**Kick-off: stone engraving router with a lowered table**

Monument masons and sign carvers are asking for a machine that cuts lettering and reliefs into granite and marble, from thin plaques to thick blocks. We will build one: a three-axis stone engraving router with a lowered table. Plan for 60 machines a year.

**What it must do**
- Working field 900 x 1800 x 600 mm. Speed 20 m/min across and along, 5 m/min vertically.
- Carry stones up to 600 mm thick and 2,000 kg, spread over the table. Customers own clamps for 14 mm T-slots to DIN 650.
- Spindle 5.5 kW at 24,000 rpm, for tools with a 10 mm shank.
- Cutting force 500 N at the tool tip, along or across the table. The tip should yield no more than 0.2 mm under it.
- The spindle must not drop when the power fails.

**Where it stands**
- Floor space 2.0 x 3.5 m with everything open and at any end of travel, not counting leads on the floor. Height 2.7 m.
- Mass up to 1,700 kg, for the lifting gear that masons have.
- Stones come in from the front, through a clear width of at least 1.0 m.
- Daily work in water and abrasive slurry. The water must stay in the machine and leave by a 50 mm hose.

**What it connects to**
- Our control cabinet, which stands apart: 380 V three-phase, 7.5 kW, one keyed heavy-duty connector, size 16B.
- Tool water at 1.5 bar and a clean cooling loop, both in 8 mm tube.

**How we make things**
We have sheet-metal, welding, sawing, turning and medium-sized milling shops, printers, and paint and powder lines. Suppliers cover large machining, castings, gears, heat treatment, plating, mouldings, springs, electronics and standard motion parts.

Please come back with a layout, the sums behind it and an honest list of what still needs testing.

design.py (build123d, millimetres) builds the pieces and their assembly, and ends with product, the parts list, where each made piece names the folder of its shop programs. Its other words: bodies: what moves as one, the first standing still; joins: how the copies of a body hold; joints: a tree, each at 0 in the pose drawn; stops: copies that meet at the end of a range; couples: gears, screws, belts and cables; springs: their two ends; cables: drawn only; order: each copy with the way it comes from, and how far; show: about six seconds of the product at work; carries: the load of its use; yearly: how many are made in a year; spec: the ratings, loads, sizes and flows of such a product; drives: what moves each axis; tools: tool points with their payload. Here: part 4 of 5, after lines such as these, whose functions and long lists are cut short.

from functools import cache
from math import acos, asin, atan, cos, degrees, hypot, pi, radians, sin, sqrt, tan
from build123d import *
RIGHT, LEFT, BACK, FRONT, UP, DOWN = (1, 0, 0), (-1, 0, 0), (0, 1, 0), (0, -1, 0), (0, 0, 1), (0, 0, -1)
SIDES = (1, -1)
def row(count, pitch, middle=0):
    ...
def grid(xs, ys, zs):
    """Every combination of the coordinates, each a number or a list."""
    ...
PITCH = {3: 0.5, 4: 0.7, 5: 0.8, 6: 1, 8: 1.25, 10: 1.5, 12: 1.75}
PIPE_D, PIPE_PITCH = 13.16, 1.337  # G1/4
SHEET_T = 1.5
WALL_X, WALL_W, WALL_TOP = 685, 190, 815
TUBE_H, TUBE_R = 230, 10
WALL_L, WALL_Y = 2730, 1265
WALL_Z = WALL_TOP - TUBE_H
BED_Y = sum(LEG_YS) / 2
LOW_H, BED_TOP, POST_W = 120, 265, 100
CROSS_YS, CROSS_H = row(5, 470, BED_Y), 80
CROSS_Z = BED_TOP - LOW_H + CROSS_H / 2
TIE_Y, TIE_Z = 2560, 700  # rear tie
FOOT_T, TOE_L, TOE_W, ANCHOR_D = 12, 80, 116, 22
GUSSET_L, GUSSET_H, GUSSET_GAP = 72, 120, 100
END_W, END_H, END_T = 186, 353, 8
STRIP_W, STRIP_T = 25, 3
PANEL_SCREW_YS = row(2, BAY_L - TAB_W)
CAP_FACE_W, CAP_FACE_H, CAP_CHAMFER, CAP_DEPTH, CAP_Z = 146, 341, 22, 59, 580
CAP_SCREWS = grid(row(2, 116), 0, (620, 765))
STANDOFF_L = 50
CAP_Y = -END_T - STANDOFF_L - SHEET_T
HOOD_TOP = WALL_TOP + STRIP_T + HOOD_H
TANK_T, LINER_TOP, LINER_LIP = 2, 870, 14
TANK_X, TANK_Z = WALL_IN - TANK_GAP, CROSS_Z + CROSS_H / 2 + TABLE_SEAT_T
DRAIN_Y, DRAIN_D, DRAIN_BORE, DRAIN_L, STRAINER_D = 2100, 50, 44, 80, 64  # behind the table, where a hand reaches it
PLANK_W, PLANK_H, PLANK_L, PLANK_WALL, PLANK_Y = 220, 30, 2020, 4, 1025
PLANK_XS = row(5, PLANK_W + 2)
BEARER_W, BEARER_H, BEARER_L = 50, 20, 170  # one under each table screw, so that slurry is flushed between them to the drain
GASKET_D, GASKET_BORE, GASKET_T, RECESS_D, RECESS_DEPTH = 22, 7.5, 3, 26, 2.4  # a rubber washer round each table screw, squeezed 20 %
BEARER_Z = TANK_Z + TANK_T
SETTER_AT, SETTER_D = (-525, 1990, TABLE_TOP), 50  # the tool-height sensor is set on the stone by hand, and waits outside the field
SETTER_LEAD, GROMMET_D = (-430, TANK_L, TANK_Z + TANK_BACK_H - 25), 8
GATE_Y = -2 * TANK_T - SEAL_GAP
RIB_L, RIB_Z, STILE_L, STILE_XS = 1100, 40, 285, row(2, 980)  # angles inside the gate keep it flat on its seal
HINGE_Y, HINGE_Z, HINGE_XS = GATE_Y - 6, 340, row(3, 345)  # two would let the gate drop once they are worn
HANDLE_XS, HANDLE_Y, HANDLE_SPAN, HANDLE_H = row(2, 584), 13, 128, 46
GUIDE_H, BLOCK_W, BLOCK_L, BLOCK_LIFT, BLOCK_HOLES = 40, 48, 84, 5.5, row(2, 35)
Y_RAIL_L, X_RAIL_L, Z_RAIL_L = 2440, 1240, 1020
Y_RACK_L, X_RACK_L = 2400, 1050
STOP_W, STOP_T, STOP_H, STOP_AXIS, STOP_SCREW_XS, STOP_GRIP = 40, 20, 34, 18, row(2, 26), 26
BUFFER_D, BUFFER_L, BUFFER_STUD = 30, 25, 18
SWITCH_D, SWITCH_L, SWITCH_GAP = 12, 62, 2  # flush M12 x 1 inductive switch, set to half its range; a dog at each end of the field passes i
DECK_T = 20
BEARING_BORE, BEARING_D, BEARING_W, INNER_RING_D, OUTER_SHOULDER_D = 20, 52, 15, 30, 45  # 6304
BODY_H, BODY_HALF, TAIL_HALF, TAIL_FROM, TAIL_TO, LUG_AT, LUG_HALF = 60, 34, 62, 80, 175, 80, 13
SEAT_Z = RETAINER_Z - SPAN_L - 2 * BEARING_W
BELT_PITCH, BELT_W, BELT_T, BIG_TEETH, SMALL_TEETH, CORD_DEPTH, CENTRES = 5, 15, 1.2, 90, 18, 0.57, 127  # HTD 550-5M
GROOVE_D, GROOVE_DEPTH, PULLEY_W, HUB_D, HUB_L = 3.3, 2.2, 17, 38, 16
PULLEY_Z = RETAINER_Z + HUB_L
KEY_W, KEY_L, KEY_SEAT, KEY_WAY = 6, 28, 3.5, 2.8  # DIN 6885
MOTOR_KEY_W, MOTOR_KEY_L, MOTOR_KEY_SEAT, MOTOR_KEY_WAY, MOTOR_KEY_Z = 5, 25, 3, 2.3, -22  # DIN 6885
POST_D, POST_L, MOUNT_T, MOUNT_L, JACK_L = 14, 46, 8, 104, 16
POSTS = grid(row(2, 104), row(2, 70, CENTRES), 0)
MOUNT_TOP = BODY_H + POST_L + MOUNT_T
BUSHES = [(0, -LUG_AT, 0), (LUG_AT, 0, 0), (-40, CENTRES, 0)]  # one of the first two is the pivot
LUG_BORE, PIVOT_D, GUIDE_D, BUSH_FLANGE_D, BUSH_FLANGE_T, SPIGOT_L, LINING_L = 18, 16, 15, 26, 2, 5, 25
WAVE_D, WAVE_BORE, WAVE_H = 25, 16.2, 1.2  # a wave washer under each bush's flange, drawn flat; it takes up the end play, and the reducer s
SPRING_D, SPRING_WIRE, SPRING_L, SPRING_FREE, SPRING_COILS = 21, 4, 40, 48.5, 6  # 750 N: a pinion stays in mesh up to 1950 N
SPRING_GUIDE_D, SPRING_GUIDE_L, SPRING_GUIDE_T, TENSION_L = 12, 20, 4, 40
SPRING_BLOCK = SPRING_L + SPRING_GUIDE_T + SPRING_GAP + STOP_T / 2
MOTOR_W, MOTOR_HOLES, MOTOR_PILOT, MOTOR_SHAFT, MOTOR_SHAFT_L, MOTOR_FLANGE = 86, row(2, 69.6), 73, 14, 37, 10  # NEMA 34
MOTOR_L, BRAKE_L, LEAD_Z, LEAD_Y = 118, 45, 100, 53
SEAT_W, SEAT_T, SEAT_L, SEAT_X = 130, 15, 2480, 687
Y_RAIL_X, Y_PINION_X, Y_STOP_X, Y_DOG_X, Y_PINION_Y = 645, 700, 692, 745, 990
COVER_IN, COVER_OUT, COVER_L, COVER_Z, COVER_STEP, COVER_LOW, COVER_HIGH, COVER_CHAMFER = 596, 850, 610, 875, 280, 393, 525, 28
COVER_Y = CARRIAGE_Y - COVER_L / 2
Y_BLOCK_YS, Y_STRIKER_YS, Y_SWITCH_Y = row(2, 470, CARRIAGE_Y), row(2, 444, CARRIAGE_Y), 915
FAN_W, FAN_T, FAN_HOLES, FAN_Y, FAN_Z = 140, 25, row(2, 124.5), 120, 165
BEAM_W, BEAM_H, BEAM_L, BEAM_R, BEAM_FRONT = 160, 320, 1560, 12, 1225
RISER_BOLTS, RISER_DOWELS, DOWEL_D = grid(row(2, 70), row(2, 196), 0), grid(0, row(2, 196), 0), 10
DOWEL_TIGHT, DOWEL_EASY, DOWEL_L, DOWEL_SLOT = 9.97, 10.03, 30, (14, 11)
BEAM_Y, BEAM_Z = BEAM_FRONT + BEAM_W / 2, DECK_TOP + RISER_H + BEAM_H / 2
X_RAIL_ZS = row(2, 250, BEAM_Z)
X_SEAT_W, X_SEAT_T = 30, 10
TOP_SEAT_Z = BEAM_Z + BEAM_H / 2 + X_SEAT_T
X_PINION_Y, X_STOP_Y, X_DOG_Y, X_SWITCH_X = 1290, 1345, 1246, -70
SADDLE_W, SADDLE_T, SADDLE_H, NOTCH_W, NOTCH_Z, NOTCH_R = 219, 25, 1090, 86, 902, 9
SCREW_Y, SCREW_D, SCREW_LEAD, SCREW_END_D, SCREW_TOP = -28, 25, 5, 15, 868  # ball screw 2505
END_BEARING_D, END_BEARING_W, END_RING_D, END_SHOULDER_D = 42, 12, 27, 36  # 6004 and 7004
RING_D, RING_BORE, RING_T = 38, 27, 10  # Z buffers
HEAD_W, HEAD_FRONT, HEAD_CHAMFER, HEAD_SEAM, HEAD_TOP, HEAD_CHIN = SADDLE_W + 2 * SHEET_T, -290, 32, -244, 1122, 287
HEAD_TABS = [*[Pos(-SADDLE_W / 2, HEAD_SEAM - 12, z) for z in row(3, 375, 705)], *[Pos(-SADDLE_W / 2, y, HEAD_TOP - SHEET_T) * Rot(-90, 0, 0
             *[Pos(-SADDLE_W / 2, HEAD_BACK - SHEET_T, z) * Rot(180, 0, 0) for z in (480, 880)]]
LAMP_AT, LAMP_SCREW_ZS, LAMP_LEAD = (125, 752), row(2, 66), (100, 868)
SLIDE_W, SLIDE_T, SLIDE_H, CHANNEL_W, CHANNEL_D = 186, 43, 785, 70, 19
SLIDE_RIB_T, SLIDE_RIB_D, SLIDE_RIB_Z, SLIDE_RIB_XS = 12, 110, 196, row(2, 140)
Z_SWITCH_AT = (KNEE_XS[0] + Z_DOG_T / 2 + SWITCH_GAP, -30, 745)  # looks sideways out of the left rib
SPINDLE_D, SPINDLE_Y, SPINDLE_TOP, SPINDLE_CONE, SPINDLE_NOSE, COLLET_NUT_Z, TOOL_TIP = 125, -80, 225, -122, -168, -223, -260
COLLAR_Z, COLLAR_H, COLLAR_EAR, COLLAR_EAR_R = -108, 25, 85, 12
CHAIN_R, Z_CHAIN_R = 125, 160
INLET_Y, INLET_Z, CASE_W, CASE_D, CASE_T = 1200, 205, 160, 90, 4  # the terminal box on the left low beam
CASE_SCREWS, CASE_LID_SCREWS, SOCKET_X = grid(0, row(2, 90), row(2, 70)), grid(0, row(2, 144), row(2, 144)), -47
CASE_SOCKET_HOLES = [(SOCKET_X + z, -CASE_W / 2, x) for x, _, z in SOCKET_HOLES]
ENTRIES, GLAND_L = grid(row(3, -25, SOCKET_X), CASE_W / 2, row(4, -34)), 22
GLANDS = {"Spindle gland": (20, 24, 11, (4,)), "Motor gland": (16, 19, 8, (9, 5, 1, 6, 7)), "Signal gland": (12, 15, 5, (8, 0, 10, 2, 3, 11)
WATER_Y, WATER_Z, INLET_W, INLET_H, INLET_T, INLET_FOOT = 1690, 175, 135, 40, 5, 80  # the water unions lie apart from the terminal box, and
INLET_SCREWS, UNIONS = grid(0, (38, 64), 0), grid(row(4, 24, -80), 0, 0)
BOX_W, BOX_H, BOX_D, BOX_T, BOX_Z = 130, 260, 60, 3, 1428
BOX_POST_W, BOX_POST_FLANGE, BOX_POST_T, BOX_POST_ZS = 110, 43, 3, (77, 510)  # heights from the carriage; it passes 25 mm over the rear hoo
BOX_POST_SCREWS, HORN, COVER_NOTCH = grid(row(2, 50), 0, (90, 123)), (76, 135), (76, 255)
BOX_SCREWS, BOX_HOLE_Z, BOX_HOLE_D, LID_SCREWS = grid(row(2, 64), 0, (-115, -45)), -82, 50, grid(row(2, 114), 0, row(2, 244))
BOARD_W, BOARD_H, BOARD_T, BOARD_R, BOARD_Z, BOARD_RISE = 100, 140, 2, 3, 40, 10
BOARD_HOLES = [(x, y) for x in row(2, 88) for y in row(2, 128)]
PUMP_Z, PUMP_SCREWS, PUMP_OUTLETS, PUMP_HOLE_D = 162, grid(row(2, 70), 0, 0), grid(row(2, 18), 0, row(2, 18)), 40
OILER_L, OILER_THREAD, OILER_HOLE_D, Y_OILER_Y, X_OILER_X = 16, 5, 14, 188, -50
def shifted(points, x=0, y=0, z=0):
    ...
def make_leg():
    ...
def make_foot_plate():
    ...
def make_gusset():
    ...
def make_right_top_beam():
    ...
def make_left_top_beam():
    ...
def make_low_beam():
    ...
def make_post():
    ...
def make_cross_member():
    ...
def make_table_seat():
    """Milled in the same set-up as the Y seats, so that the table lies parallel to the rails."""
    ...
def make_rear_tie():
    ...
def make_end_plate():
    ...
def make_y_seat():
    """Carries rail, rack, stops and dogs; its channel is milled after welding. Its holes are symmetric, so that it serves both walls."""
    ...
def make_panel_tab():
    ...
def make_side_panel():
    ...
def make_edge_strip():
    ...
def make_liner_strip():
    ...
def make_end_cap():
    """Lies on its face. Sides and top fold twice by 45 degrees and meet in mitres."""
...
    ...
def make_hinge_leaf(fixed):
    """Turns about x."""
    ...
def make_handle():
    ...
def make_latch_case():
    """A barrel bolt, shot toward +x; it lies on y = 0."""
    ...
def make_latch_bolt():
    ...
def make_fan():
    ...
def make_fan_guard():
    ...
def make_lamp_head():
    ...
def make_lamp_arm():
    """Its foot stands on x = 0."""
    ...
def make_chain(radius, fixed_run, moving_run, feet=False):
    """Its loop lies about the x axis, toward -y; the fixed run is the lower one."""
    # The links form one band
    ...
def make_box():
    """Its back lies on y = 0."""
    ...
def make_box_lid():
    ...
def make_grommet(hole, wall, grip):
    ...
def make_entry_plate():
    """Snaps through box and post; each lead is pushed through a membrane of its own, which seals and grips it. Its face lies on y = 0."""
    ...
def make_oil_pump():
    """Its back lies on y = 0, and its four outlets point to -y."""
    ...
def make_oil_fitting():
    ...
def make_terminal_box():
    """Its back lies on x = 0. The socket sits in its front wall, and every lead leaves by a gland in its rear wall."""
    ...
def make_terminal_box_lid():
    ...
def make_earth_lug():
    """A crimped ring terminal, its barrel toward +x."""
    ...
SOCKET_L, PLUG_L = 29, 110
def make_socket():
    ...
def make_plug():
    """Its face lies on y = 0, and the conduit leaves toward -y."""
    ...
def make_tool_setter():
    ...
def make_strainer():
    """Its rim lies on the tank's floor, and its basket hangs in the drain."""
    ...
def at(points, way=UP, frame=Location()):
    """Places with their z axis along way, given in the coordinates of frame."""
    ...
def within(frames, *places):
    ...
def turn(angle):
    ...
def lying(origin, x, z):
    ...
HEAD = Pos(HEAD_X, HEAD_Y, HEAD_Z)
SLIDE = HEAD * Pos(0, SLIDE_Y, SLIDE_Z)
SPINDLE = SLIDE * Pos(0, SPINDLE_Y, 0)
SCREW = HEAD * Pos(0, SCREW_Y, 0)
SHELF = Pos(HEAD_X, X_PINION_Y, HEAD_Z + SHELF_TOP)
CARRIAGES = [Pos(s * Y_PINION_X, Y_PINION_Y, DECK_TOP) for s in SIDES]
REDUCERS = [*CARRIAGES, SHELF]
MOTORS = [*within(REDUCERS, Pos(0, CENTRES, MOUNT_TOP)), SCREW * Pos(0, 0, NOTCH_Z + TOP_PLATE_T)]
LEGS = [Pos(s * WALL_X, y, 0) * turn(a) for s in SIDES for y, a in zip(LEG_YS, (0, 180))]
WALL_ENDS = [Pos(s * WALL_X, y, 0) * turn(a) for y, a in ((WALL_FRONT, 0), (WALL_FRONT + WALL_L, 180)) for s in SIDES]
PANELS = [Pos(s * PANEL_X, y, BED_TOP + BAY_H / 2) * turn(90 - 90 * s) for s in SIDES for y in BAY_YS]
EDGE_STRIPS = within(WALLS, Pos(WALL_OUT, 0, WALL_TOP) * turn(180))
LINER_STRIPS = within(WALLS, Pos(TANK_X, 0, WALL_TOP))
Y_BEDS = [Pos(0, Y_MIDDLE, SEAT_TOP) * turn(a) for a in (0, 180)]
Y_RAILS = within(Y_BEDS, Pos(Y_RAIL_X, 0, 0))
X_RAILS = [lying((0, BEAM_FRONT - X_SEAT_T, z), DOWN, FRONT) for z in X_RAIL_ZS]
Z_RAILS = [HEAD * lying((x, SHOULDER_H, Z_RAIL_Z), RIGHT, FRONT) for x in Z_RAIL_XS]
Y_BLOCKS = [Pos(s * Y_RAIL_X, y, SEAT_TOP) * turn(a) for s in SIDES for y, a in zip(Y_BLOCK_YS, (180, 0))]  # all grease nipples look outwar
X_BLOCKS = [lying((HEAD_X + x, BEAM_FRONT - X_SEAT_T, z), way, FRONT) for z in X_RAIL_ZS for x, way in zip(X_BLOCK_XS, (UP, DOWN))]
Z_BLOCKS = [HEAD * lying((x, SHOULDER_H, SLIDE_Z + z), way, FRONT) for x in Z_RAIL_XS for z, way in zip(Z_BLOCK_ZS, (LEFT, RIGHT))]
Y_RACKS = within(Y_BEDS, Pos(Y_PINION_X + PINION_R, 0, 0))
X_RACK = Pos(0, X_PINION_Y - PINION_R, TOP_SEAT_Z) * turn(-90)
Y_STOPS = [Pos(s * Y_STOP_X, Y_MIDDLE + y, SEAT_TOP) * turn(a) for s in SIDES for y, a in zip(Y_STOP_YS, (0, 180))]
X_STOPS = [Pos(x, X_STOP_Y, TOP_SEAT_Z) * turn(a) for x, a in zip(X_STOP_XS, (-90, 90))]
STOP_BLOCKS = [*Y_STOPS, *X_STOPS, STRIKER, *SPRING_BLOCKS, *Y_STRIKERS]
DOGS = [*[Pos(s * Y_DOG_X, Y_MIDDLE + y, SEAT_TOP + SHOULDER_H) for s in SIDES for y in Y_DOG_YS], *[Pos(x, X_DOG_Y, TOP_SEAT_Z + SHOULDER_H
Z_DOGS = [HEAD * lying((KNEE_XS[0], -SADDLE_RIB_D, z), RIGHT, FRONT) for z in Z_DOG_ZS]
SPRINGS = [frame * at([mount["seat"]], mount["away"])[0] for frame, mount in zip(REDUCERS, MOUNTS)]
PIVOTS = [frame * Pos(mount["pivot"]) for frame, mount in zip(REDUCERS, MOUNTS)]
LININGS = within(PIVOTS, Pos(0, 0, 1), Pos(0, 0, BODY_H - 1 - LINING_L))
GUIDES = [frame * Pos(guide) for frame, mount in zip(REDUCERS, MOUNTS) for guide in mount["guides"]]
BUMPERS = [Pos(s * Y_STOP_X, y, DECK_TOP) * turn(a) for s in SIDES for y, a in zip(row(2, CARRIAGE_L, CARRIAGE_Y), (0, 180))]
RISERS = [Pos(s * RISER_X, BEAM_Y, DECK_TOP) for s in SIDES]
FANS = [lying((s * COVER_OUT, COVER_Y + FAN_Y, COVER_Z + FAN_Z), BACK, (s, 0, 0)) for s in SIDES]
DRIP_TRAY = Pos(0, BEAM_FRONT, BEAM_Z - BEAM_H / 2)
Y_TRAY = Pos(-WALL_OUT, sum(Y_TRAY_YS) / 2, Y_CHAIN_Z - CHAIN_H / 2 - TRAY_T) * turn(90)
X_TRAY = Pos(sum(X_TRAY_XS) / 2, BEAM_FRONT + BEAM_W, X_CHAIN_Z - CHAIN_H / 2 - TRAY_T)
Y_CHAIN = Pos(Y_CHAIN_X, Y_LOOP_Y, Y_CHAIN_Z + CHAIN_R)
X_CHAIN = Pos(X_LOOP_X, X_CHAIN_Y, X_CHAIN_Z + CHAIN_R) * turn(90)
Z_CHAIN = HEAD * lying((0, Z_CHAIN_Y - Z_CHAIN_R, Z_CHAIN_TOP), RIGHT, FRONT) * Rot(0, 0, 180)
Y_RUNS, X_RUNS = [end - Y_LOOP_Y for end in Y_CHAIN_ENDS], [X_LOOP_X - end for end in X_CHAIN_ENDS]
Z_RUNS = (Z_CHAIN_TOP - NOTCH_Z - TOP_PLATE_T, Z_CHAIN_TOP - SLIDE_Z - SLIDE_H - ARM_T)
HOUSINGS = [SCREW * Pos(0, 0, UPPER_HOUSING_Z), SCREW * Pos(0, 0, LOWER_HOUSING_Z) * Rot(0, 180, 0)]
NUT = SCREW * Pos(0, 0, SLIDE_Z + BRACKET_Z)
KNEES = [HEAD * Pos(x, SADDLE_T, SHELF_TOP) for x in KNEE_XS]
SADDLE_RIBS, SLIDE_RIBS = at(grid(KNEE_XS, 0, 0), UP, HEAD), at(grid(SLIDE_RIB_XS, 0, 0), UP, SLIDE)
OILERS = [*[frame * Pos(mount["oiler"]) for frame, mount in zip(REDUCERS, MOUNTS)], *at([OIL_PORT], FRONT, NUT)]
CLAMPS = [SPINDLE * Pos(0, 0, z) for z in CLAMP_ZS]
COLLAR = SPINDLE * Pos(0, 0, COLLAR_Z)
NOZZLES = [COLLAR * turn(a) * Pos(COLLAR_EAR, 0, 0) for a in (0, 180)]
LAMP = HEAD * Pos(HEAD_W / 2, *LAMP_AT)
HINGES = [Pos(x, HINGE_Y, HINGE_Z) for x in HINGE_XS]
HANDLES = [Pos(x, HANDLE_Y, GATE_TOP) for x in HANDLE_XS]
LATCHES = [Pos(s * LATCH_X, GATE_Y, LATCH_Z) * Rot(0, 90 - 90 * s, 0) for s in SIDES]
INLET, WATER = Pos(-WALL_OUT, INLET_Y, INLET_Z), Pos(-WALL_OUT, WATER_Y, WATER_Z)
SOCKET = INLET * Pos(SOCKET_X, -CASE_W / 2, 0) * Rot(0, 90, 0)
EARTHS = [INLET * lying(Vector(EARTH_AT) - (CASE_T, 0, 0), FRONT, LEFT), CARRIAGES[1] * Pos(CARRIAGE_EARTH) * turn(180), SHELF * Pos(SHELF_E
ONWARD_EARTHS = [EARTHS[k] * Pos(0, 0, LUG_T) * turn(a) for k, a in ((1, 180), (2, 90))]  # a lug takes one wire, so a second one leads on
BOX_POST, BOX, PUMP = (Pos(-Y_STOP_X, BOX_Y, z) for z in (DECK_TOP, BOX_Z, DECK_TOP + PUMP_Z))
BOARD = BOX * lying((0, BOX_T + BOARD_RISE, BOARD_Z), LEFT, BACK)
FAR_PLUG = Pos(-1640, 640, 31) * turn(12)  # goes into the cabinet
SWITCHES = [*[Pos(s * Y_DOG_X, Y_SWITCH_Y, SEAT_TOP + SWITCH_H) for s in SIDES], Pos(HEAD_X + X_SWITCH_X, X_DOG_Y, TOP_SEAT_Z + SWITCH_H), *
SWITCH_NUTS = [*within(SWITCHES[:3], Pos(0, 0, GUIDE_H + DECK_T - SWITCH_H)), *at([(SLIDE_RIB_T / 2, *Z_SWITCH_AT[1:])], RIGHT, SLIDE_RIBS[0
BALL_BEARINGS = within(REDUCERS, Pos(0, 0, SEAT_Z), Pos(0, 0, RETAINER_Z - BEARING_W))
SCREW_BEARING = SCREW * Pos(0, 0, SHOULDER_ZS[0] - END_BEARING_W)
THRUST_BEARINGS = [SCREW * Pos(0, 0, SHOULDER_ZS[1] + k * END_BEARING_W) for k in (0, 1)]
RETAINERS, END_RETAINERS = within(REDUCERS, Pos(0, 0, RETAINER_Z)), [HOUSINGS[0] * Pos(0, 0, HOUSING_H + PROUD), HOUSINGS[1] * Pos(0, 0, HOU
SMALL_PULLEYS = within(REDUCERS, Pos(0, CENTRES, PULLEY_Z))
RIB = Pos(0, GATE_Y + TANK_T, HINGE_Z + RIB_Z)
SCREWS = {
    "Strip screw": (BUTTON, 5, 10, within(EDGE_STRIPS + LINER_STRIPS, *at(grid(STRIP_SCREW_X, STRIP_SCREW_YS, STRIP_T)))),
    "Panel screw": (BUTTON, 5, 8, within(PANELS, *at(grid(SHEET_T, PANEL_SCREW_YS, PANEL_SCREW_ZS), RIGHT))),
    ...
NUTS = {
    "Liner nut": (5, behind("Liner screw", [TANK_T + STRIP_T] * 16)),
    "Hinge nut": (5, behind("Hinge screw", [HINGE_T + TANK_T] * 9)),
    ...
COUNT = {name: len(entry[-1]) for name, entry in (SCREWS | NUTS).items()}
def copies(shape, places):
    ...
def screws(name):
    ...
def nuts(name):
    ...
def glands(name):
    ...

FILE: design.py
if __name__ == "__main__":
    motor, guide_block, stop_block = make_motor(), make_guide_block(), make_stop_block()
    inner_ring, outer_ring = make_ring(INNER_RING_D, BEARING_BORE, BEARING_W), make_ring(BEARING_D, INNER_RING_D + 0.6, BEARING_W)
    end_inner_ring, end_outer_ring = make_ring(END_RING_D, BEARING_BORE, END_BEARING_W), make_ring(END_BEARING_D, END_RING_D + 0.6, END_BEARING_W)
    hood, plug = make_splash_hood(), make_plug()
    hood_place = lying((0, 0, HOOD_TOP), LEFT, DOWN)
    assembly = Compound(children=[
        *copies(make_leg(), within(LEGS, Pos(0, 0, FOOT_T))),  # Leg
        *copies(make_foot_plate(), LEGS),  # Foot plate
        *copies(make_gusset(), within(LEGS, *at(grid(row(2, GUSSET_GAP), -TUBE_H / 2, FOOT_T)))),  # Gusset
        Pos(WALL_X, WALL_Y, WALL_TOP) * make_right_top_beam(),  # Right top beam-1
        Pos(-WALL_X, WALL_Y, WALL_TOP) * make_left_top_beam(),  # Left top beam-1
        *copies(make_low_beam(), at(grid((WALL_X, -WALL_X), BED_Y, BED_TOP - LOW_H / 2))),  # Low beam
        *copies(make_post(), at(grid((WALL_X, -WALL_X), BED_Y, BED_TOP))),  # Post
        *copies(make_cross_member(), at(grid(0, CROSS_YS, CROSS_Z))),  # Cross member
        *copies(make_table_seat(), at(grid(0, CROSS_YS, TANK_Z))),  # Table seat
        Pos(0, TIE_Y, TIE_Z) * make_rear_tie(),  # Rear tie-1
        *copies(make_end_plate(), within(WALL_ENDS, Pos(0, 0, WALL_Z))),  # End plate
        *copies(make_y_seat(), within(Y_BEDS, Pos(SEAT_X, 0, 0))),  # Y seat
        *copies(make_panel_tab(), within(PANELS, *at(grid(0, PANEL_SCREW_YS, 0)))),  # Panel tab
        *copies(make_side_panel(), PANELS),  # Side panel
        *copies(make_edge_strip(), EDGE_STRIPS),  # Edge strip
        *copies(make_liner_strip(), LINER_STRIPS),  # Liner strip
        *copies(make_standoff(), within(WALL_ENDS[:2], *at(shifted(CAP_SCREWS, y=-END_T), FRONT))),  # Standoff
        *copies(make_end_cap(), within(WALL_ENDS[:2], lying((0, CAP_Y, CAP_Z), LEFT, BACK))),  # End cap
        WALL_ENDS[0] * hood_place * hood,  # Splash hood-1
        WALL_ENDS[1] * hood_place * hood,  # Smoked splash hood-1
        *copies(make_rear_splash_hood(), within(WALL_ENDS[2:], hood_place)),  # Rear splash hood
        Pos(0, 0, TANK_Z) * make_tank_floor(),  # Tank floor-1
        Pos(TANK_X, 0, TANK_Z) * make_right_liner(),  # Right liner-1
        Pos(-TANK_X, 0, TANK_Z) * make_left_liner(),  # Left liner-1
        Pos(0, 0, HINGE_Z) * make_sill(),  # Sill-1
        Pos(0, -TANK_T, HINGE_Z) * make_gate_seal(),  # Gate seal-1
        Pos(0, DRAIN_Y, TANK_Z) * make_drain(),  # Drain-1
        Pos(0, DRAIN_Y, TANK_Z + TANK_T) * make_strainer(),  # Strainer-1
        at([SETTER_LEAD], FRONT)[0] * make_grommet(GROMMET_D, 1.5, TANK_T),  # Tank grommet-1
        *copies(make_ring(GASKET_D, GASKET_BORE, GASKET_T), at(grid(PLANK_XS, CROSS_YS, BEARER_Z))),  # Sealing washer

        *copies(make_bearer(), at(grid(PLANK_XS, CROSS_YS, BEARER_Z))),  # Bearer
        *copies(make_table_plank(), at(grid(PLANK_XS, PLANK_Y, BEARER_Z + BEARER_H))),  # Table plank
        Pos(SETTER_AT) * make_tool_setter(),  # Tool setter-1
        Pos(0, GATE_Y, HINGE_Z) * make_gate(),  # Gate-1
        RIB * make_gate_rib(),  # Gate rib-1
        *copies(make_gate_stile(), [RIB * Pos(x, 0, STRIP_W + STILE_L / 2) * turn(a) for x, a in zip(STILE_XS, (0, 90))]),  # Gate stile
        *copies(make_hinge_packer(), at(grid(HINGE_XS, -TANK_T, HINGE_Z))),  # Hinge packer
        *copies(make_hinge_leaf(True), HINGES),  # Fixed hinge leaf
        *copies(make_hinge_leaf(False), HINGES),  # Gate hinge leaf
        *copies(make_handle(), HANDLES),  # Handle
        *copies(make_latch_case(), LATCHES),  # Latch case
        *copies(make_latch_bolt(), LATCHES),  # Latch bolt
        *copies(make_rail(Y_RAIL_L), Y_RAILS),  # Y rail
        *copies(make_rail(X_RAIL_L), X_RAILS),  # X rail
        *copies(make_rail(Z_RAIL_L), Z_RAILS),  # Z rail
        *copies(guide_block, Y_BLOCKS),  # Y block
        *copies(guide_block, X_BLOCKS),  # X block
        *copies(guide_block, Z_BLOCKS),  # Z block
        *copies(make_y_rack(), Y_RACKS),  # Y rack
        X_RACK * make_x_rack(),  # X rack-1
        *copies(stop_block, STOP_BLOCKS),  # Stop block
        *copies(make_buffer(), within(Y_STOPS + X_STOPS, *at([(0, STOP_T / 2, STOP_AXIS)], BACK))),  # Buffer
        *copies(make_home_switch(), SWITCHES),  # Home switch
        *copies(make_nut(SWITCH_D, 17, 4), SWITCH_NUTS),  # Switch nut
        *copies(make_home_dog(), DOGS),  # Home dog
        *copies(make_z_dog(), Z_DOGS),  # Z dog
        CARRIAGES[0] * make_right_carriage(),  # Right carriage-1
        CARRIAGES[1] * make_left_carriage(),  # Left carriage-1
        *copies(make_bumper_plate(), BUMPERS[:3]),  # Bumper plate
        BUMPERS[3] * make_tall_bumper_plate(),  # Tall bumper plate-1
        *copies(make_dowel(), [riser * Pos(p) * Pos(0, 0, -DECK_T) for riser, p in zip(RISERS, RISER_DOWELS)]),  # Dowel
        *copies(make_riser(), RISERS),  # Riser
        Pos(0, BEAM_Y, BEAM_Z) * make_bridge_beam(),  # Bridge beam-1
        *copies(make_beam_end_plate(), [Pos(0, BEAM_Y, BEAM_Z) * turn(a) * Pos(BEAM_L / 2, 0, 0) for a in (0, 180)]),  # Beam end plate
        *copies(make_x_rail_seat(), [lying((0, BEAM_FRONT - X_SEAT_T, z), RIGHT, FRONT) for z in X_RAIL_ZS]),  # X rail seat
        Pos(0, BEAM_Y, TOP_SEAT_Z) * make_x_rack_seat(),  # X rack seat-1
        DRIP_TRAY * make_drip_tray(),  # Drip tray-1
        Y_TRAY * make_y_chain_tray(),  # Y chain tray-1
        X_TRAY * make_x_chain_tray(),  # X chain tray-1
        Y_CHAIN * make_chain(CHAIN_R, *Y_RUNS),  # Y chain-1
        X_CHAIN * make_chain(CHAIN_R, *X_RUNS),  # X chain-1
        Z_CHAIN * make_chain(Z_CHAIN_R, *Z_RUNS, feet=True),  # Z chain-1
        Pos((COVER_IN + COVER_OUT) / 2, COVER_Y, COVER_Z) * make_right_cover_shell(),  # Right cover shell-1
        Pos(-(COVER_IN + COVER_OUT) / 2, COVER_Y, COVER_Z) * make_left_cover_shell(),  # Left cover shell-1
        *copies(make_cover_side(), at(grid([s * (COVER_OUT - SHEET_T / 2) for s in SIDES], COVER_Y, COVER_Z))),  # Cover side
        *copies(make_cover_cheek(), at(grid([s * (COVER_IN + SHEET_T / 2) for s in SIDES], COVER_Y, COVER_Z))),  # Cover cheek
        *copies(make_fan(), FANS),  # Fan
        *copies(make_fan_guard(), within(FANS, Pos(0, 0, FAN_T))),  # Fan guard
        *copies(make_reducer_body(), REDUCERS),  # Reducer body
        *copies(make_ring(LUG_BORE + 0.03, PIVOT_D, LINING_L), LININGS),  # Pivot lining
        *copies(make_pinion_shaft(), REDUCERS),  # Pinion shaft
        *copies(inner_ring, BALL_BEARINGS),  # Bearing inner ring
        *copies(outer_ring, BALL_BEARINGS),  # Bearing outer ring
        *copies(make_inner_spacer(), within(REDUCERS, Pos(0, 0, SEAT_Z + BEARING_W))),  # Inner spacer
        *copies(make_outer_spacer(), within(REDUCERS, Pos(0, 0, SEAT_Z + BEARING_W))),  # Outer spacer
        *copies(make_reducer_retainer(), RETAINERS),  # Reducer retainer
        *copies(make_key(KEY_W, KEY_L), within(REDUCERS, Pos(BEARING_BORE / 2 - KEY_SEAT, 0, PULLEY_Z))),  # Key
        *copies(make_large_pulley(), within(REDUCERS, Pos(0, 0, PULLEY_Z))),  # Large pulley
        *copies(make_end_washer(), within(REDUCERS, Pos(0, 0, PULLEY_Z + PULLEY_W))),  # End washer
        *copies(make_small_pulley(), SMALL_PULLEYS),  # Small pulley
        *copies(make_belt(), within(REDUCERS, Pos(0, 0, PULLEY_Z + 1))),  # Belt
        *copies(make_motor_post(), within(REDUCERS, *at(shifted(POSTS, z=BODY_H))) + at(shifted(BOX_POST_SCREWS, y=-BOX_POST_T), FRONT, BOX_POST)),  # Motor post
        *copies(make_belt_guard(), within(REDUCERS, Pos(0, 0, BODY_H))),  # Belt guard
        *copies(make_motor_plate(), within(REDUCERS, Pos(0, CENTRES, BODY_H + POST_L))),  # Motor plate
        *copies(make_guard_lid(), within(REDUCERS, Pos(0, 0, MOUNT_TOP))),  # Guard lid
        *copies(motor, MOTORS[:3]),  # Motor
        *copies(make_motor_rotor(True), MOTORS[:3]),  # Motor rotor
        *copies(make_key(MOTOR_KEY_W, MOTOR_KEY_L), within(MOTORS[:3], turn(90) * Pos(MOTOR_SHAFT / 2 - MOTOR_KEY_SEAT, 0, MOTOR_KEY_Z))),  # Motor key
        *copies(make_pivot_bush(), within(PIVOTS, Pos(0, 0, -SPIGOT_L))),  # Pivot bush
        *copies(make_guide_bush(), GUIDES),  # Guide bush
        *copies(make_ring(WAVE_D, WAVE_BORE, WAVE_H), within(REDUCERS, *at(shifted(BUSHES, z=BODY_H)))),  # Wave washer
        *copies(make_mesh_spring(), SPRINGS),  # Mesh spring
        *copies(make_spring_guide(), within(SPRINGS, Pos(0, 0, SPRING_L - SPRING_GUIDE_L))),  # Spring guide
        *copies(make_nut(8, 13, 4), within(SPRINGS, Pos(0, 0, SPRING_BLOCK + STOP_T / 2))),  # Tension nut
        *copies(make_oil_fitting(), OILERS),  # Oil fitting
        HEAD * make_saddle(),  # Saddle-1
        *copies(make_saddle_rib(), SADDLE_RIBS),  # Saddle rib
        SHELF * make_shelf(),  # Shelf-1
        *copies(make_knee(), KNEES),  # Knee
        *copies(make_bearing_housing(), HOUSINGS),  # Bearing housing
        *copies(make_z_buffer(), within(HOUSINGS, Pos(0, 0, -RING_T))),  # Z buffer
        *copies(make_bearing_retainer(), END_RETAINERS),  # Bearing retainer
        SCREW_BEARING * end_inner_ring,  # Screw bearing inner ring-1
        SCREW_BEARING * end_outer_ring,  # Screw bearing outer ring-1
        *copies(end_inner_ring, THRUST_BEARINGS),  # Thrust bearing inner ring
        *copies(end_outer_ring, THRUST_BEARINGS),  # Thrust bearing outer ring
        SCREW * Pos(0, 0, SHOULDER_ZS[0]) * make_ball_screw(),  # Ball screw-1
        NUT * make_ball_nut(),  # Ball nut-1
        NUT * make_nut_bracket(),  # Nut bracket-1
        SCREW * Pos(0, 0, LOCKNUT_Z) * make_locknut(),  # Locknut-1
        SCREW_BEARING * Pos(0, 0, -1.2) * make_ring(25, BEARING_BORE - 1, 1.2),  # Circlip-1
        SCREW * Pos(0, 0, SCREW_TOP - 26) * make_coupling(),  # Coupling-1
        HEAD * Pos(0, 0, NOTCH_Z) * make_top_plate(),  # Top plate-1
        MOTORS[3] * make_motor(BRAKE_L),  # Z motor-1
        MOTORS[3] * make_motor_rotor(False),  # Z motor rotor-1
        SLIDE * make_z_slide(),  # Z slide-1
        *copies(make_slide_rib(), SLIDE_RIBS),  # Slide rib
        *copies(make_spindle_clamp(), CLAMPS),  # Spindle clamp
        SPINDLE * make_spindle(),  # Spindle-1
        SPINDLE * make_spindle_rotor(),  # Spindle rotor-1
        SPINDLE * Pos(0, 0, COLLET_NUT_Z) * make_collet(),  # Collet-1
        SPINDLE * Pos(0, 0, COLLET_NUT_Z) * make_collet_nut(),  # Collet nut-1
        SPINDLE * Pos(0, 0, TOOL_TIP) * make_cutter(),  # Cutter-1
        COLLAR * make_nozzle_collar(),  # Nozzle collar-1
        *copies(make_union(), within(NOZZLES, Pos(0, 0, COLLAR_H))),  # Union
        *copies(make_coolant_valve(), NOZZLES),  # Coolant valve
        *copies(make_coolant_hose(), NOZZLES),  # Coolant hose
        *copies(make_coolant_nozzle(), NOZZLES),  # Coolant nozzle
        SLIDE * make_spindle_shield(),  # Spindle shield-1
        SLIDE * Pos(0, 0, SLIDE_H) * make_chain_arm(),  # Chain arm-1
        HEAD * Pos(0, HEAD_FRONT, HEAD_CHIN) * make_head_front(),  # Head front-1
        HEAD * make_head_roof(),  # Head roof-1
        HEAD * Pos(SADDLE_W / 2, 0, 0) * make_right_head_side(),  # Right head side-1
        HEAD * Pos(-SADDLE_W / 2, 0, 0) * make_left_head_side(),  # Left head side-1
        *copies(make_head_tab(), within([HEAD], *HEAD_TABS)),  # Head tab
        LAMP * make_lamp_arm(),  # Lamp arm-1
        LAMP * make_lamp_head(),  # Lamp head-1
        WATER * make_inlet_bracket(),  # Inlet bracket-1
        INLET * make_terminal_box(),  # Terminal box-1
        INLET * Pos(-CASE_D, 0, 0) * make_terminal_box_lid(),  # Terminal box lid-1
        *glands("Spindle gland"),  # Spindle gland
        *glands("Motor gland"),  # Motor gland
        *glands("Signal gland"),  # Signal gland
        *copies(make_ring(11, 6.4, LOCK_T), EARTHS),  # Earth lock washer
        *copies(make_earth_lug(), within(EARTHS + ONWARD_EARTHS, Pos(0, 0, LOCK_T))),  # Earth lug
        SOCKET * make_socket(),  # Socket-1
        *copies(plug, [SOCKET * Pos(0, -SOCKET_L, 0), FAR_PLUG]),  # Plug
        *copies(make_bulkhead_union(), at(UNIONS, FRONT, WATER)),  # Bulkhead union
        *copies(make_nut(14, 17, 4), at(shifted(UNIONS, y=INLET_T), BACK, WATER)),  # Bulkhead nut
        BOX_POST * make_box_post(),  # Box post-1
        PUMP * make_oil_pump(),  # Oil pump-1
        BOX * make_box(),  # Junction box-1
        BOX * Pos(0, BOX_D, 0) * make_box_lid(),  # Junction box lid-1
        BOX * Pos(0, -BOX_POST_T, BOX_HOLE_Z) * make_entry_plate(),  # Grommet-1
        HEAD * at([(SADDLE_W / 2, *LAMP_LEAD)], RIGHT)[0] * make_grommet(GROMMET_D, 1.5, SHEET_T),  # Lamp grommet-1
        BOARD * make_distribution_board(),  # Distribution board-1
        *screws("Strip screw"),  # Strip screw
        *screws("Panel screw"),  # Panel screw
        *screws("Liner screw"),  # Liner screw
        *screws("Table screw"),  # Table screw
        *screws("Cap screw"),  # Cap screw
        *screws("Hood screw"),  # Hood screw
        *screws("Hinge screw"),  # Hinge screw
        *screws("Sill screw"),  # Sill screw
        *screws("Handle screw"),  # Handle screw
        *screws("Latch screw"),  # Latch screw
        *screws("Y rail screw"),  # Y rail screw
        *screws("X rail screw"),  # X rail screw
        *screws("Z rail screw"),  # Z rail screw
        *screws("Y block screw"),  # Y block screw
        *screws("X block screw"),  # X block screw
        *screws("Z block screw"),  # Z block screw
        *screws("Y rack screw"),  # Y rack screw
        *screws("X rack screw"),  # X rack screw
        *screws("Stop screw"),  # Stop screw
        *screws("Dog screw"),  # Dog screw
        *screws("Bumper screw"),  # Bumper screw
        *screws("Cover screw"),  # Cover screw
        *screws("Riser screw"),  # Riser screw
        *screws("Drip tray screw"),  # Drip tray screw
        *screws("Tray screw"),  # Tray screw
        *screws("Chain screw"),  # Chain screw
        *screws("Z chain screw"),  # Z chain screw
        *screws("Fan screw"),  # Fan screw
        *screws("Retainer screw"),  # Retainer screw
        *screws("Pulley screw"),  # Pulley screw
        *screws("Pulley set screw"),  # Pulley set screw
        *screws("Post screw"),  # Post screw
        *screws("Jack screw"),  # Jack screw
        *screws("Motor screw"),  # Motor screw
        *screws("Z motor screw"),  # Z motor screw
        *screws("Bush screw"),  # Bush screw
        *screws("Tension screw"),  # Tension screw
        *screws("Shelf screw"),  # Shelf screw
        *screws("Saddle rib screw"),  # Saddle rib screw
        *screws("Knee screw"),  # Knee screw
        *screws("Knee foot screw"),  # Knee foot screw
        *screws("Housing screw"),  # Housing screw
        *screws("Ball nut screw"),  # Ball nut screw
        *screws("Bracket screw"),  # Bracket screw
        *screws("Top plate screw"),  # Top plate screw
        *screws("Slide rib screw"),  # Slide rib screw
        *screws("Clamp screw"),  # Clamp screw
        *screws("Pinch screw"),  # Pinch screw
        *screws("Spreading screw"),  # Spreading screw
        *screws("Collar set screw"),  # Collar set screw
        *screws("Shield screw"),  # Shield screw
        *screws("Arm screw"),  # Arm screw
        *screws("Head screw"),  # Head screw
        *screws("Head tab screw"),  # Head tab screw
        *screws("Lamp screw"),  # Lamp screw
        *screws("Inlet screw"),  # Inlet screw
        *screws("Terminal box screw"),  # Terminal box screw
        *screws("Terminal lid screw"),  # Terminal lid screw
        *screws("Earth screw"),  # Earth screw
        *screws("Socket screw"),  # Socket screw
        *screws("Box post screw"),  # Box post screw
        *screws("Pump screw"),  # Pump screw
        *screws("Box screw"),  # Box screw
        *screws("Board screw"),  # Board screw
        *screws("Lid screw"),  # Lid screw
        *nuts("Liner nut"),  # Liner nut
        *nuts("Hinge nut"),  # Hinge nut
        *nuts("Sill nut"),  # Sill nut
        *nuts("Latch nut"),  # Latch nut
        *nuts("Fan nut"),  # Fan nut
        *nuts("Chain nut"),  # Chain nut
        *nuts("Box nut"),  # Box nut
    ])


# ---------------------------------------------------------------- Parts list: count, material, finish

S235, DC01, C45, FREE, INOX, ALU = "mild steel S235", "steel DC01", "steel C45", "free-cutting steel 11SMnPb30", "stainless steel 304", "aluminium 6061-T6"
BLACK, CREAM, ORANGE, BLACKED, ZINC, BARE = "#24272a paint", "#dcdacd paint", "#ec6232 paint", "blackened steel", "zinc steel", "aluminium"
MADE = {
    "Leg": (4, S235, BLACK), "Foot plate": (4, S235, BLACK), "Gusset": (8, S235, BLACK), "Right top beam": (1, S235, BLACK), "Left top beam": (1, S235, BLACK),
    "Low beam": (2, S235, BLACK), "Post": (2, S235, BLACK), "Cross member": (5, S235, BLACK), "Table seat": (5, S235, BLACK), "Rear tie": (1, S235, BLACK), "End plate": (4, S235, BLACK),
    "Y seat": (2, S235, BLACK), "Panel tab": (8, S235, BLACK), "Side panel": (4, DC01, CREAM), "Edge strip": (2, S235, ORANGE), "Liner strip": (2, S235, BLACK),
    "End cap": (2, DC01, CREAM), "Splash hood": (1, "acrylic", "clear"), "Rear splash hood": (2, "acrylic", "clear"), "Smoked splash hood": (1, "acrylic", "#3a4958 plastic"),
    "Tank floor": (1, INOX, INOX), "Right liner": (1, INOX, INOX), "Left liner": (1, INOX, INOX), "Sill": (1, INOX, INOX), "Gate": (1, INOX, INOX),
    "Gate seal": (1, "foam", "black rubber"), "Gate rib": (1, INOX, INOX), "Gate stile": (2, INOX, INOX), "Hinge packer": (3, INOX, INOX), "Drain": (1, INOX, INOX),
    "Bearer": (25, ALU, BARE), "Table plank": (5, "aluminium 6063-T6", BARE),
    "Stop block": (14, S235, BLACKED), "Home dog": (6, S235, BLACKED), "Z dog": (2, S235, BLACKED),
    "Right carriage": (1, S235, BLACKED), "Left carriage": (1, S235, BLACKED), "Bumper plate": (3, S235, BLACKED), "Tall bumper plate": (1, S235, BLACKED),
    "Riser": (2, S235, BLACK), "Bridge beam": (1, S235, BLACK), "Beam end plate": (2, S235, BLACK), "X rail seat": (2, S235, BLACK), "X rack seat": (1, S235, BLACK),
    "Drip tray": (1, DC01, ORANGE), "Y chain tray": (1, DC01, BLACK), "X chain tray": (1, DC01, BLACK),
    "Right cover shell": (1, DC01, CREAM), "Left cover shell": (1, DC01, CREAM), "Cover side": (2, DC01, CREAM), "Cover cheek": (2, DC01, CREAM),
    "Reducer body": (3, ALU, BARE), "Pinion shaft": (3, "alloy steel 42CrMo4", "steel"), "Inner spacer": (3, FREE, BLACKED), "Outer spacer": (3, FREE, BLACKED),
    "End washer": (3, S235, ZINC), "Belt guard": (3, "PETG", "black plastic"),
    "Reducer retainer": (3, S235, ZINC), "Bearing retainer": (2, S235, ZINC), "Motor post": (16, FREE, ZINC), "Motor plate": (3, S235, ZINC),
    "Pivot bush": (3, FREE, BLACKED), "Guide bush": (6, FREE, BLACKED), "Mesh spring": (3, "spring steel", BLACKED), "Spring guide": (3, FREE, BLACKED),
    "Saddle": (1, ALU, "#1d1f21 paint"), "Saddle rib": (2, S235, BLACK), "Shelf": (1, ALU, BARE), "Knee": (2, ALU, BARE), "Bearing housing": (2, ALU, BARE), "Z buffer": (2, "rubber NBR", "black rubber"),
    "Nut bracket": (1, ALU, BARE), "Top plate": (1, ALU, BARE), "Z slide": (1, S235, BLACK), "Slide rib": (2, S235, BLACKED), "Spindle clamp": (2, ALU, BARE), "Nozzle collar": (1, ALU, BARE),
    "Spindle shield": (1, INOX, INOX), "Chain arm": (1, S235, ZINC),
    "Head front": (1, DC01, CREAM), "Head roof": (1, DC01, CREAM), "Right head side": (1, DC01, CREAM), "Left head side": (1, DC01, CREAM), "Head tab": (7, S235, CREAM),
    "Inlet bracket": (1, S235, ZINC), "Box post": (1, S235, CREAM), "Distribution board": (1, "FR4", "green plastic"), "Guard lid": (3, DC01, ZINC),
}


def threads(points, way, size, depth, male=False, pitch=None):
    return [{"male": male, "d": size, "pitch": pitch or PITCH[size], "from": list(p), "to": list(Vector(p) + Vector(way) * depth)} for p in points]


def unit(name, material, finish, grams, tapped=None):
    return {"bought": name, "material": material, "finish": finish, "grams": grams} | ({"threads": tapped} if tapped else {})


def guide_way(length):
    name = f"linear guide slide HGR25 x {length} with two HGH25CA blocks"
    return unit(name, "steel", "steel", round(3.21 * length)), unit(name, "steel", "steel", 510, threads(grid(BLOCK_HOLES, BLOCK_HOLES, GUIDE_H), DOWN, 6, 8))


STEPPER = "closed-loop stepper motor NEMA 34, 8.5 N m, 48 V 6 A, with 1000-line encoder"
BRAKED = STEPPER + " and 24 V 4 N m spring brake"
ROUTER = "water-cooled spindle motor 125 mm, 380 V 5.5 kW, 24000 rpm, ER25"
BEARING, END_BEARING, THRUST = "sealed ball bearing 6304 2RS, 20 x 52 x 15", "sealed ball bearing 6004 2RS, 20 x 42 x 12", "sealed angular-contact ball bearing 7004 2RS, 20 x 42 x 12"
BALL_SCREW, HINGE, LATCH = "ball screw 2505 with flanged nut and wipers, ends machined", "six-hole torque hinge 86 x 74, 10 N m", "stainless barrel bolt 76 mm with tapered nose"
COOLANT, WORK_LAMP, ENCLOSURE = "jointed coolant hose 1/4 in with valve and nozzle", "LED machine lamp 24 V 5 W on a jointed arm", "junction box IP65, 260 x 130 x 64"
CASE = "die-cast terminal box IP66, 160 x 160 x 94, with lid gasket, cut and tapped to order"
RACK = "helical rack, right hand 19 deg 31 min 42 sec, module 1.5, 22 x 20 x {}, teeth hardened, counterbored".format
CHAIN = "closed cable chain 25 x 60, R{}, {:.0f} mm, with end brackets".format
(Y_RAIL, Y_BLOCK), (X_RAIL, X_BLOCK), (Z_RAIL, Z_BLOCK) = (guide_way(length) for length in (Y_RAIL_L, X_RAIL_L, Z_RAIL_L))
BOUGHT = {
    "Y rail": (2, Y_RAIL), "X rail": (2, X_RAIL), "Z rail": (2, Z_RAIL), "Y block": (4, Y_BLOCK), "X block": (4, X_BLOCK), "Z block": (4, Z_BLOCK),
    "Y rack": (2, unit(RACK(Y_RACK_L), C45, "steel", 7570)), "X rack": (1, unit(RACK(X_RACK_L), C45, "steel", 3310)),
    "Standoff": (8, unit("hexagon standoff M5 x 50, male and female", "steel", ZINC, 20, threads(ORIGIN, DOWN, 5, END_T, True) + threads([(0, 0, STANDOFF_L)], DOWN, 5, 12))),
    "Tool setter": (1, unit("tool-height sensor 50 x 30, free-standing, 24 V, IP67", INOX, INOX, 350)),
    "Strainer": (1, unit("stainless sink strainer 64 mm", INOX, INOX, 40)), "Sealing washer": (25, unit("EPDM sealing washer 7.5 x 22 x 3", "rubber EPDM", "black rubber", 1.2)),
    "Fixed hinge leaf": (3, unit(HINGE, "zinc", "black paint", 110)), "Gate hinge leaf": (3, unit(HINGE, "zinc", "black paint", 100)),
    "Handle": (2, unit("bridge handle 128 mm, M6 inserts", "PA6-GF30", "black plastic", 70, threads(grid(row(2, HANDLE_SPAN), 0, 0), UP, 6, 12))),
    "Latch case": (2, unit(LATCH, INOX, INOX, 90)), "Latch bolt": (2, unit(LATCH, INOX, INOX, 35)),
    "Buffer": (6, unit("rubber buffer 30 x 25 with M8 stud", "rubber", "black rubber", 40, threads(ORIGIN, DOWN, 8, BUFFER_STUD, True))),
    "Home switch": (4, unit("flush inductive proximity switch M12, 24 V NPN, 4 mm range", "brass", "chrome", 35, threads(ORIGIN, UP, SWITCH_D, SWITCH_L, True, 1))),
    "Switch nut": (4, unit("thin nut M12 x 1", "brass", "chrome", 5, threads(ORIGIN, UP, SWITCH_D, 4, pitch=1))),
    "Dowel": (2, {"bought": f"ISO2338 {DOWEL_D}x{DOWEL_L}"}), "Tension nut": (3, {"bought": "ISO4035 M8"}),
    "Y chain": (1, unit(CHAIN(CHAIN_R, sum(Y_RUNS) + pi * CHAIN_R), "PA6", "black plastic", 1500)),
    "X chain": (1, unit(CHAIN(CHAIN_R, sum(X_RUNS) + pi * CHAIN_R), "PA6", "black plastic", 1050)),
    "Z chain": (1, unit(CHAIN(Z_CHAIN_R, sum(Z_RUNS) + pi * Z_CHAIN_R), "PA6", "black plastic", 1300)),
    "Fan": (2, unit("fan 140 x 25, 24 V 4 W", "PBT-GF30", "black plastic", 190)), "Fan guard": (2, unit("wire fan guard 140", "steel", "chrome", 45)),
    "Bearing inner ring": (6, unit(BEARING, "steel", "steel", 45)), "Bearing outer ring": (6, unit(BEARING, "steel", "steel", 99)),
    "Screw bearing inner ring": (1, unit(END_BEARING, "steel", "steel", 25)), "Screw bearing outer ring": (1, unit(END_BEARING, "steel", "steel", 44)),
    "Thrust bearing inner ring": (2, unit(THRUST, "steel", "steel", 25)), "Thrust bearing outer ring": (2, unit(THRUST, "steel", "steel", 43)),
    "Pivot lining": (6, unit("wrapped plain bush with PTFE lining, 16 x 18 x 25", "steel", "steel", 10)),
    "Wave washer": (9, unit("wave spring washer 16.2 x 25 x 0.5, 150 N at 1.2 mm", "spring steel", "steel", 1.1)),

    "Key": (3, unit("parallel key DIN 6885 A 6 x 6 x 28", "steel", "steel", 8)), "Motor key": (3, unit("parallel key DIN 6885 A 5 x 5 x 25", "steel", "steel", 5)),
    "Large pulley": (3, unit("timing pulley HTD 5M, 90 teeth, bore 20 with keyway", "steel", BLACKED, 1570)),
    "Small pulley": (3, unit("timing pulley HTD 5M, 18 teeth, bore 14 with keyway", "steel", BLACKED, 95, threads([(MOTOR_SHAFT / 2, 0, PULLEY_SCREW_Z)], RIGHT, 5, 6))),
    "Belt": (3, unit("toothed belt HTD 550-5M-15", "rubber", "black rubber", 30)),
    "Motor": (3, unit(STEPPER, "steel", "black paint", 3100)), "Motor rotor": (3, unit(STEPPER, "steel", "steel", 1100)),
    "Z motor": (1, unit(BRAKED, "steel", "black paint", 4100)), "Z motor rotor": (1, unit(BRAKED, "steel", "steel", 1200)),
    "Ball screw": (1, unit(BALL_SCREW, "steel", "steel", 2800, threads([(0, 0, LOCKNUT_Z - SHOULDER_ZS[0])], UP, BEARING_BORE, 16, True, 1))),
    "Ball nut": (1, unit(BALL_SCREW, "steel", "steel", 380, threads([OIL_PORT], BACK, 6, OILER_THREAD + 1))),
    "Oil pump": (1, unit("hand oil pump 0.18 l with four metered outlets for 4 mm tube", "aluminium", "grey paint", 650, threads(PUMP_SCREWS, BACK, 5, 12))),
    "Oil fitting": (4, unit("push-in fitting M6 for 4 mm tube", "brass", "chrome", 6, threads(ORIGIN, DOWN, 6, OILER_THREAD, True))),
    "Locknut": (1, unit("bearing locknut M20 x 1", "steel", BLACKED, 35, threads(ORIGIN, UP, BEARING_BORE, 12, pitch=1))),
    "Circlip": (1, unit("circlip DIN 471 20 x 1.2", "spring steel", BLACKED, 2)),
    "Coupling": (1, unit("jaw coupling 40 x 66 with clamp hubs, bores 14 and 15", "aluminium", BARE, 170)),
    "Spindle": (1, unit(ROUTER, INOX, INOX, 17500, threads([SPINDLE_EARTH], DOWN, 6, EARTH_THREAD))),
    "Spindle rotor": (1, unit(ROUTER, "steel", "steel", 5500, threads([(0, 0, COLLET_NUT_Z + 8)], UP, 32, 22, True, 1.5))),
    "Collet": (1, unit("spring collet clamp ER25, 10 mm", "spring steel", "steel", 60)),
    "Collet nut": (1, unit("collet nut ER25, M32 x 1.5", "steel", BLACKED, 120, threads([(0, 0, 8)], UP, 32, 20, pitch=1.5))),
    "Cutter": (1, unit("diamond engraving cutter, 10 mm shank", "steel", "steel", 38)),
    "Union": (2, unit("push-in fitting G1/4 for 8 mm tube", "brass", "chrome", 18, threads(ORIGIN, DOWN, PIPE_D, 9, True, PIPE_PITCH))),
    "Coolant valve": (2, unit(COOLANT, "acetal (POM)", "#f0793a plastic", 10, threads(ORIGIN, UP, PIPE_D, 9, True, PIPE_PITCH))),
    "Coolant hose": (2, unit(COOLANT, "acetal (POM)", "#1f2a8c plastic", 16)), "Coolant nozzle": (2, unit(COOLANT, "acetal (POM)", "#f0793a plastic", 3)),
    "Lamp arm": (1, unit(WORK_LAMP, "PA6", "black plastic", 250, threads(grid(0, 0, LAMP_SCREW_ZS), RIGHT, 5, 12))), "Lamp head": (1, unit(WORK_LAMP, "aluminium", BARE, 300)),
    "Socket": (1, unit("keyed modular heavy-duty socket, size 16B, 500 V 40 A, with power and signal inserts", "aluminium", "grey paint", 320)),
    "Plug": (2, unit("keyed modular heavy-duty plug, size 16B, 500 V 40 A, with conduit gland", "aluminium", "grey paint", 450)),
    "Terminal box": (1, unit(CASE, "aluminium", "grey paint", 900, threads(shifted(CASE_LID_SCREWS, -CASE_D), RIGHT, 4, 12) + threads(CASE_SOCKET_HOLES, BACK, 4, CASE_T)
                             + [t for d, _, _, entries in GLANDS.values() for t in threads([ENTRIES[k] for k in entries], FRONT, d, CASE_T, pitch=1.5)])),
    "Terminal box lid": (1, unit(CASE, "aluminium", "grey paint", 280)),
    **{name: (len(entries), unit(f"cable gland M{d} x 1.5, IP68, with strain relief", "brass", "chrome", round(0.12 * d * d), threads(ORIGIN, DOWN, d, 2 * CASE_T, True, 1.5))) for name, (d, _, _, entries) in GLANDS.items()},
    "Bulkhead union": (4, unit("push-in bulkhead union M14 x 1 for 8 mm tube", "brass", "chrome", 25, threads(ORIGIN, DOWN, 14, 22, True, 1))),
    "Bulkhead nut": (4, unit("thin nut M14 x 1", "brass", "chrome", 4, threads(ORIGIN, UP, 14, 4, pitch=1))),
    "Junction box": (1, unit(ENCLOSURE, "ABS", "#d2d4d2 plastic", 280, threads(shifted(LID_SCREWS, y=BOX_D), FRONT, 4, 12) + threads([(x, BOX_T + BOARD_RISE, z + BOARD_Z) for x, z in BOARD_HOLES], FRONT, 3, 8))),
    "Junction box lid": (1, unit(ENCLOSURE, "ABS", "#d2d4d2 plastic", 130)),
    "Earth lug": (6, unit("crimp ring terminal M6 for 1.5 to 2.5 mm2", "copper", "chrome", 2)), "Earth lock washer": (4, unit("serrated lock washer DIN 6798 A 6.4", "spring steel", ZINC, 0.4)),
    "Lamp grommet": (1, unit("open grommet for an 8 mm hole in 1.5 mm sheet", "rubber", "black rubber", 0.3)), "Tank grommet": (1, unit("open grommet for an 8 mm hole in 2 mm sheet", "rubber EPDM", "black rubber", 0.3)),
    "Grommet": (1, unit("membrane cable entry plate IP65 for a 50 mm hole, nine leads", "rubber EPDM", "black rubber", 22)),
}
COUNT |= {name: entry[0] for name, entry in (MADE | BOUGHT).items()}
WET = ("Liner screw", "Liner nut", "Table screw", "Terminal lid screw", "Hinge screw", "Hinge nut", "Sill screw", "Sill nut", "Handle screw", "Latch screw", "Latch nut", "Shield screw", "Collar set screw")
PIECES = {name: {"folder": name.lower().replace("smoked ", "").replace(" ", "_"), "material": material, "finish": finish} for name, (_, material, finish) in MADE.items()}
PIECES |= {name: entry for name, (_, entry) in BOUGHT.items()}
PIECES |= {name: {"bought": f"{standard} M{size}x{length}"} for name, (standard, size, length, _) in SCREWS.items()}
PIECES |= {name: {"bought": f"ISO10511 M{entry[0]}"} for name, entry in NUTS.items()}
for name in WET:
    PIECES[name] |= {"material": INOX, "finish": INOX}
for name, point in (("Right carriage", (Y_DOG_X - Y_PINION_X, Y_SWITCH_Y - Y_PINION_Y, 0)), ("Left carriage", (Y_PINION_X - Y_DOG_X, Y_SWITCH_Y - Y_PINION_Y, 0)), ("Shelf", (X_SWITCH_X, X_DOG_Y - X_PINION_Y, 0))):
    PIECES[name]["threads"] = threads([point], DOWN, SWITCH_D, DECK_T, pitch=1)
PIECES["Slide rib"]["threads"] = threads([(-SLIDE_RIB_T / 2, *Z_SWITCH_AT[1:])], RIGHT, SWITCH_D, SLIDE_RIB_T, pitch=1)


def every(*names):
    return [f"{name}-{k + 1}" for name in names for k in range(COUNT[name])]


def some(name, *numbers):
    return [f"{name}-{k}" for k in numbers]


def share(k, **sizes):
    """The k-th set of copies of each piece, of the size given."""
    return [f"{name.replace('_', ' ')}-{k * n + i + 1}" for name, n in sizes.items() for i in range(n)]


def spot(frame, x=0, y=0, z=0):
    return (frame * Pos(x, y, z)).position


# ---------------------------------------------------------------- Bodies and joints

DRIVES = ("right Y", "left Y", "X")
CARRIERS = ("bridge", "bridge", "saddle")


def drive_seat(k):
    return [*share(k, Pivot_bush=1, Guide_bush=2, Wave_washer=3, Bush_screw=3, Spring_guide=1, Tension_screw=1, Tension_nut=1, Mesh_spring=1, Oil_fitting=1), f"Stop block-{k + 8}", *share(k + 7, Stop_screw=2)]


def earth(k):
    return [*share(k, Earth_lock_washer=1, Earth_lug=1), *some("Earth lug", k + 4) * (k in (1, 2)), f"Earth screw-{k + 1}"]
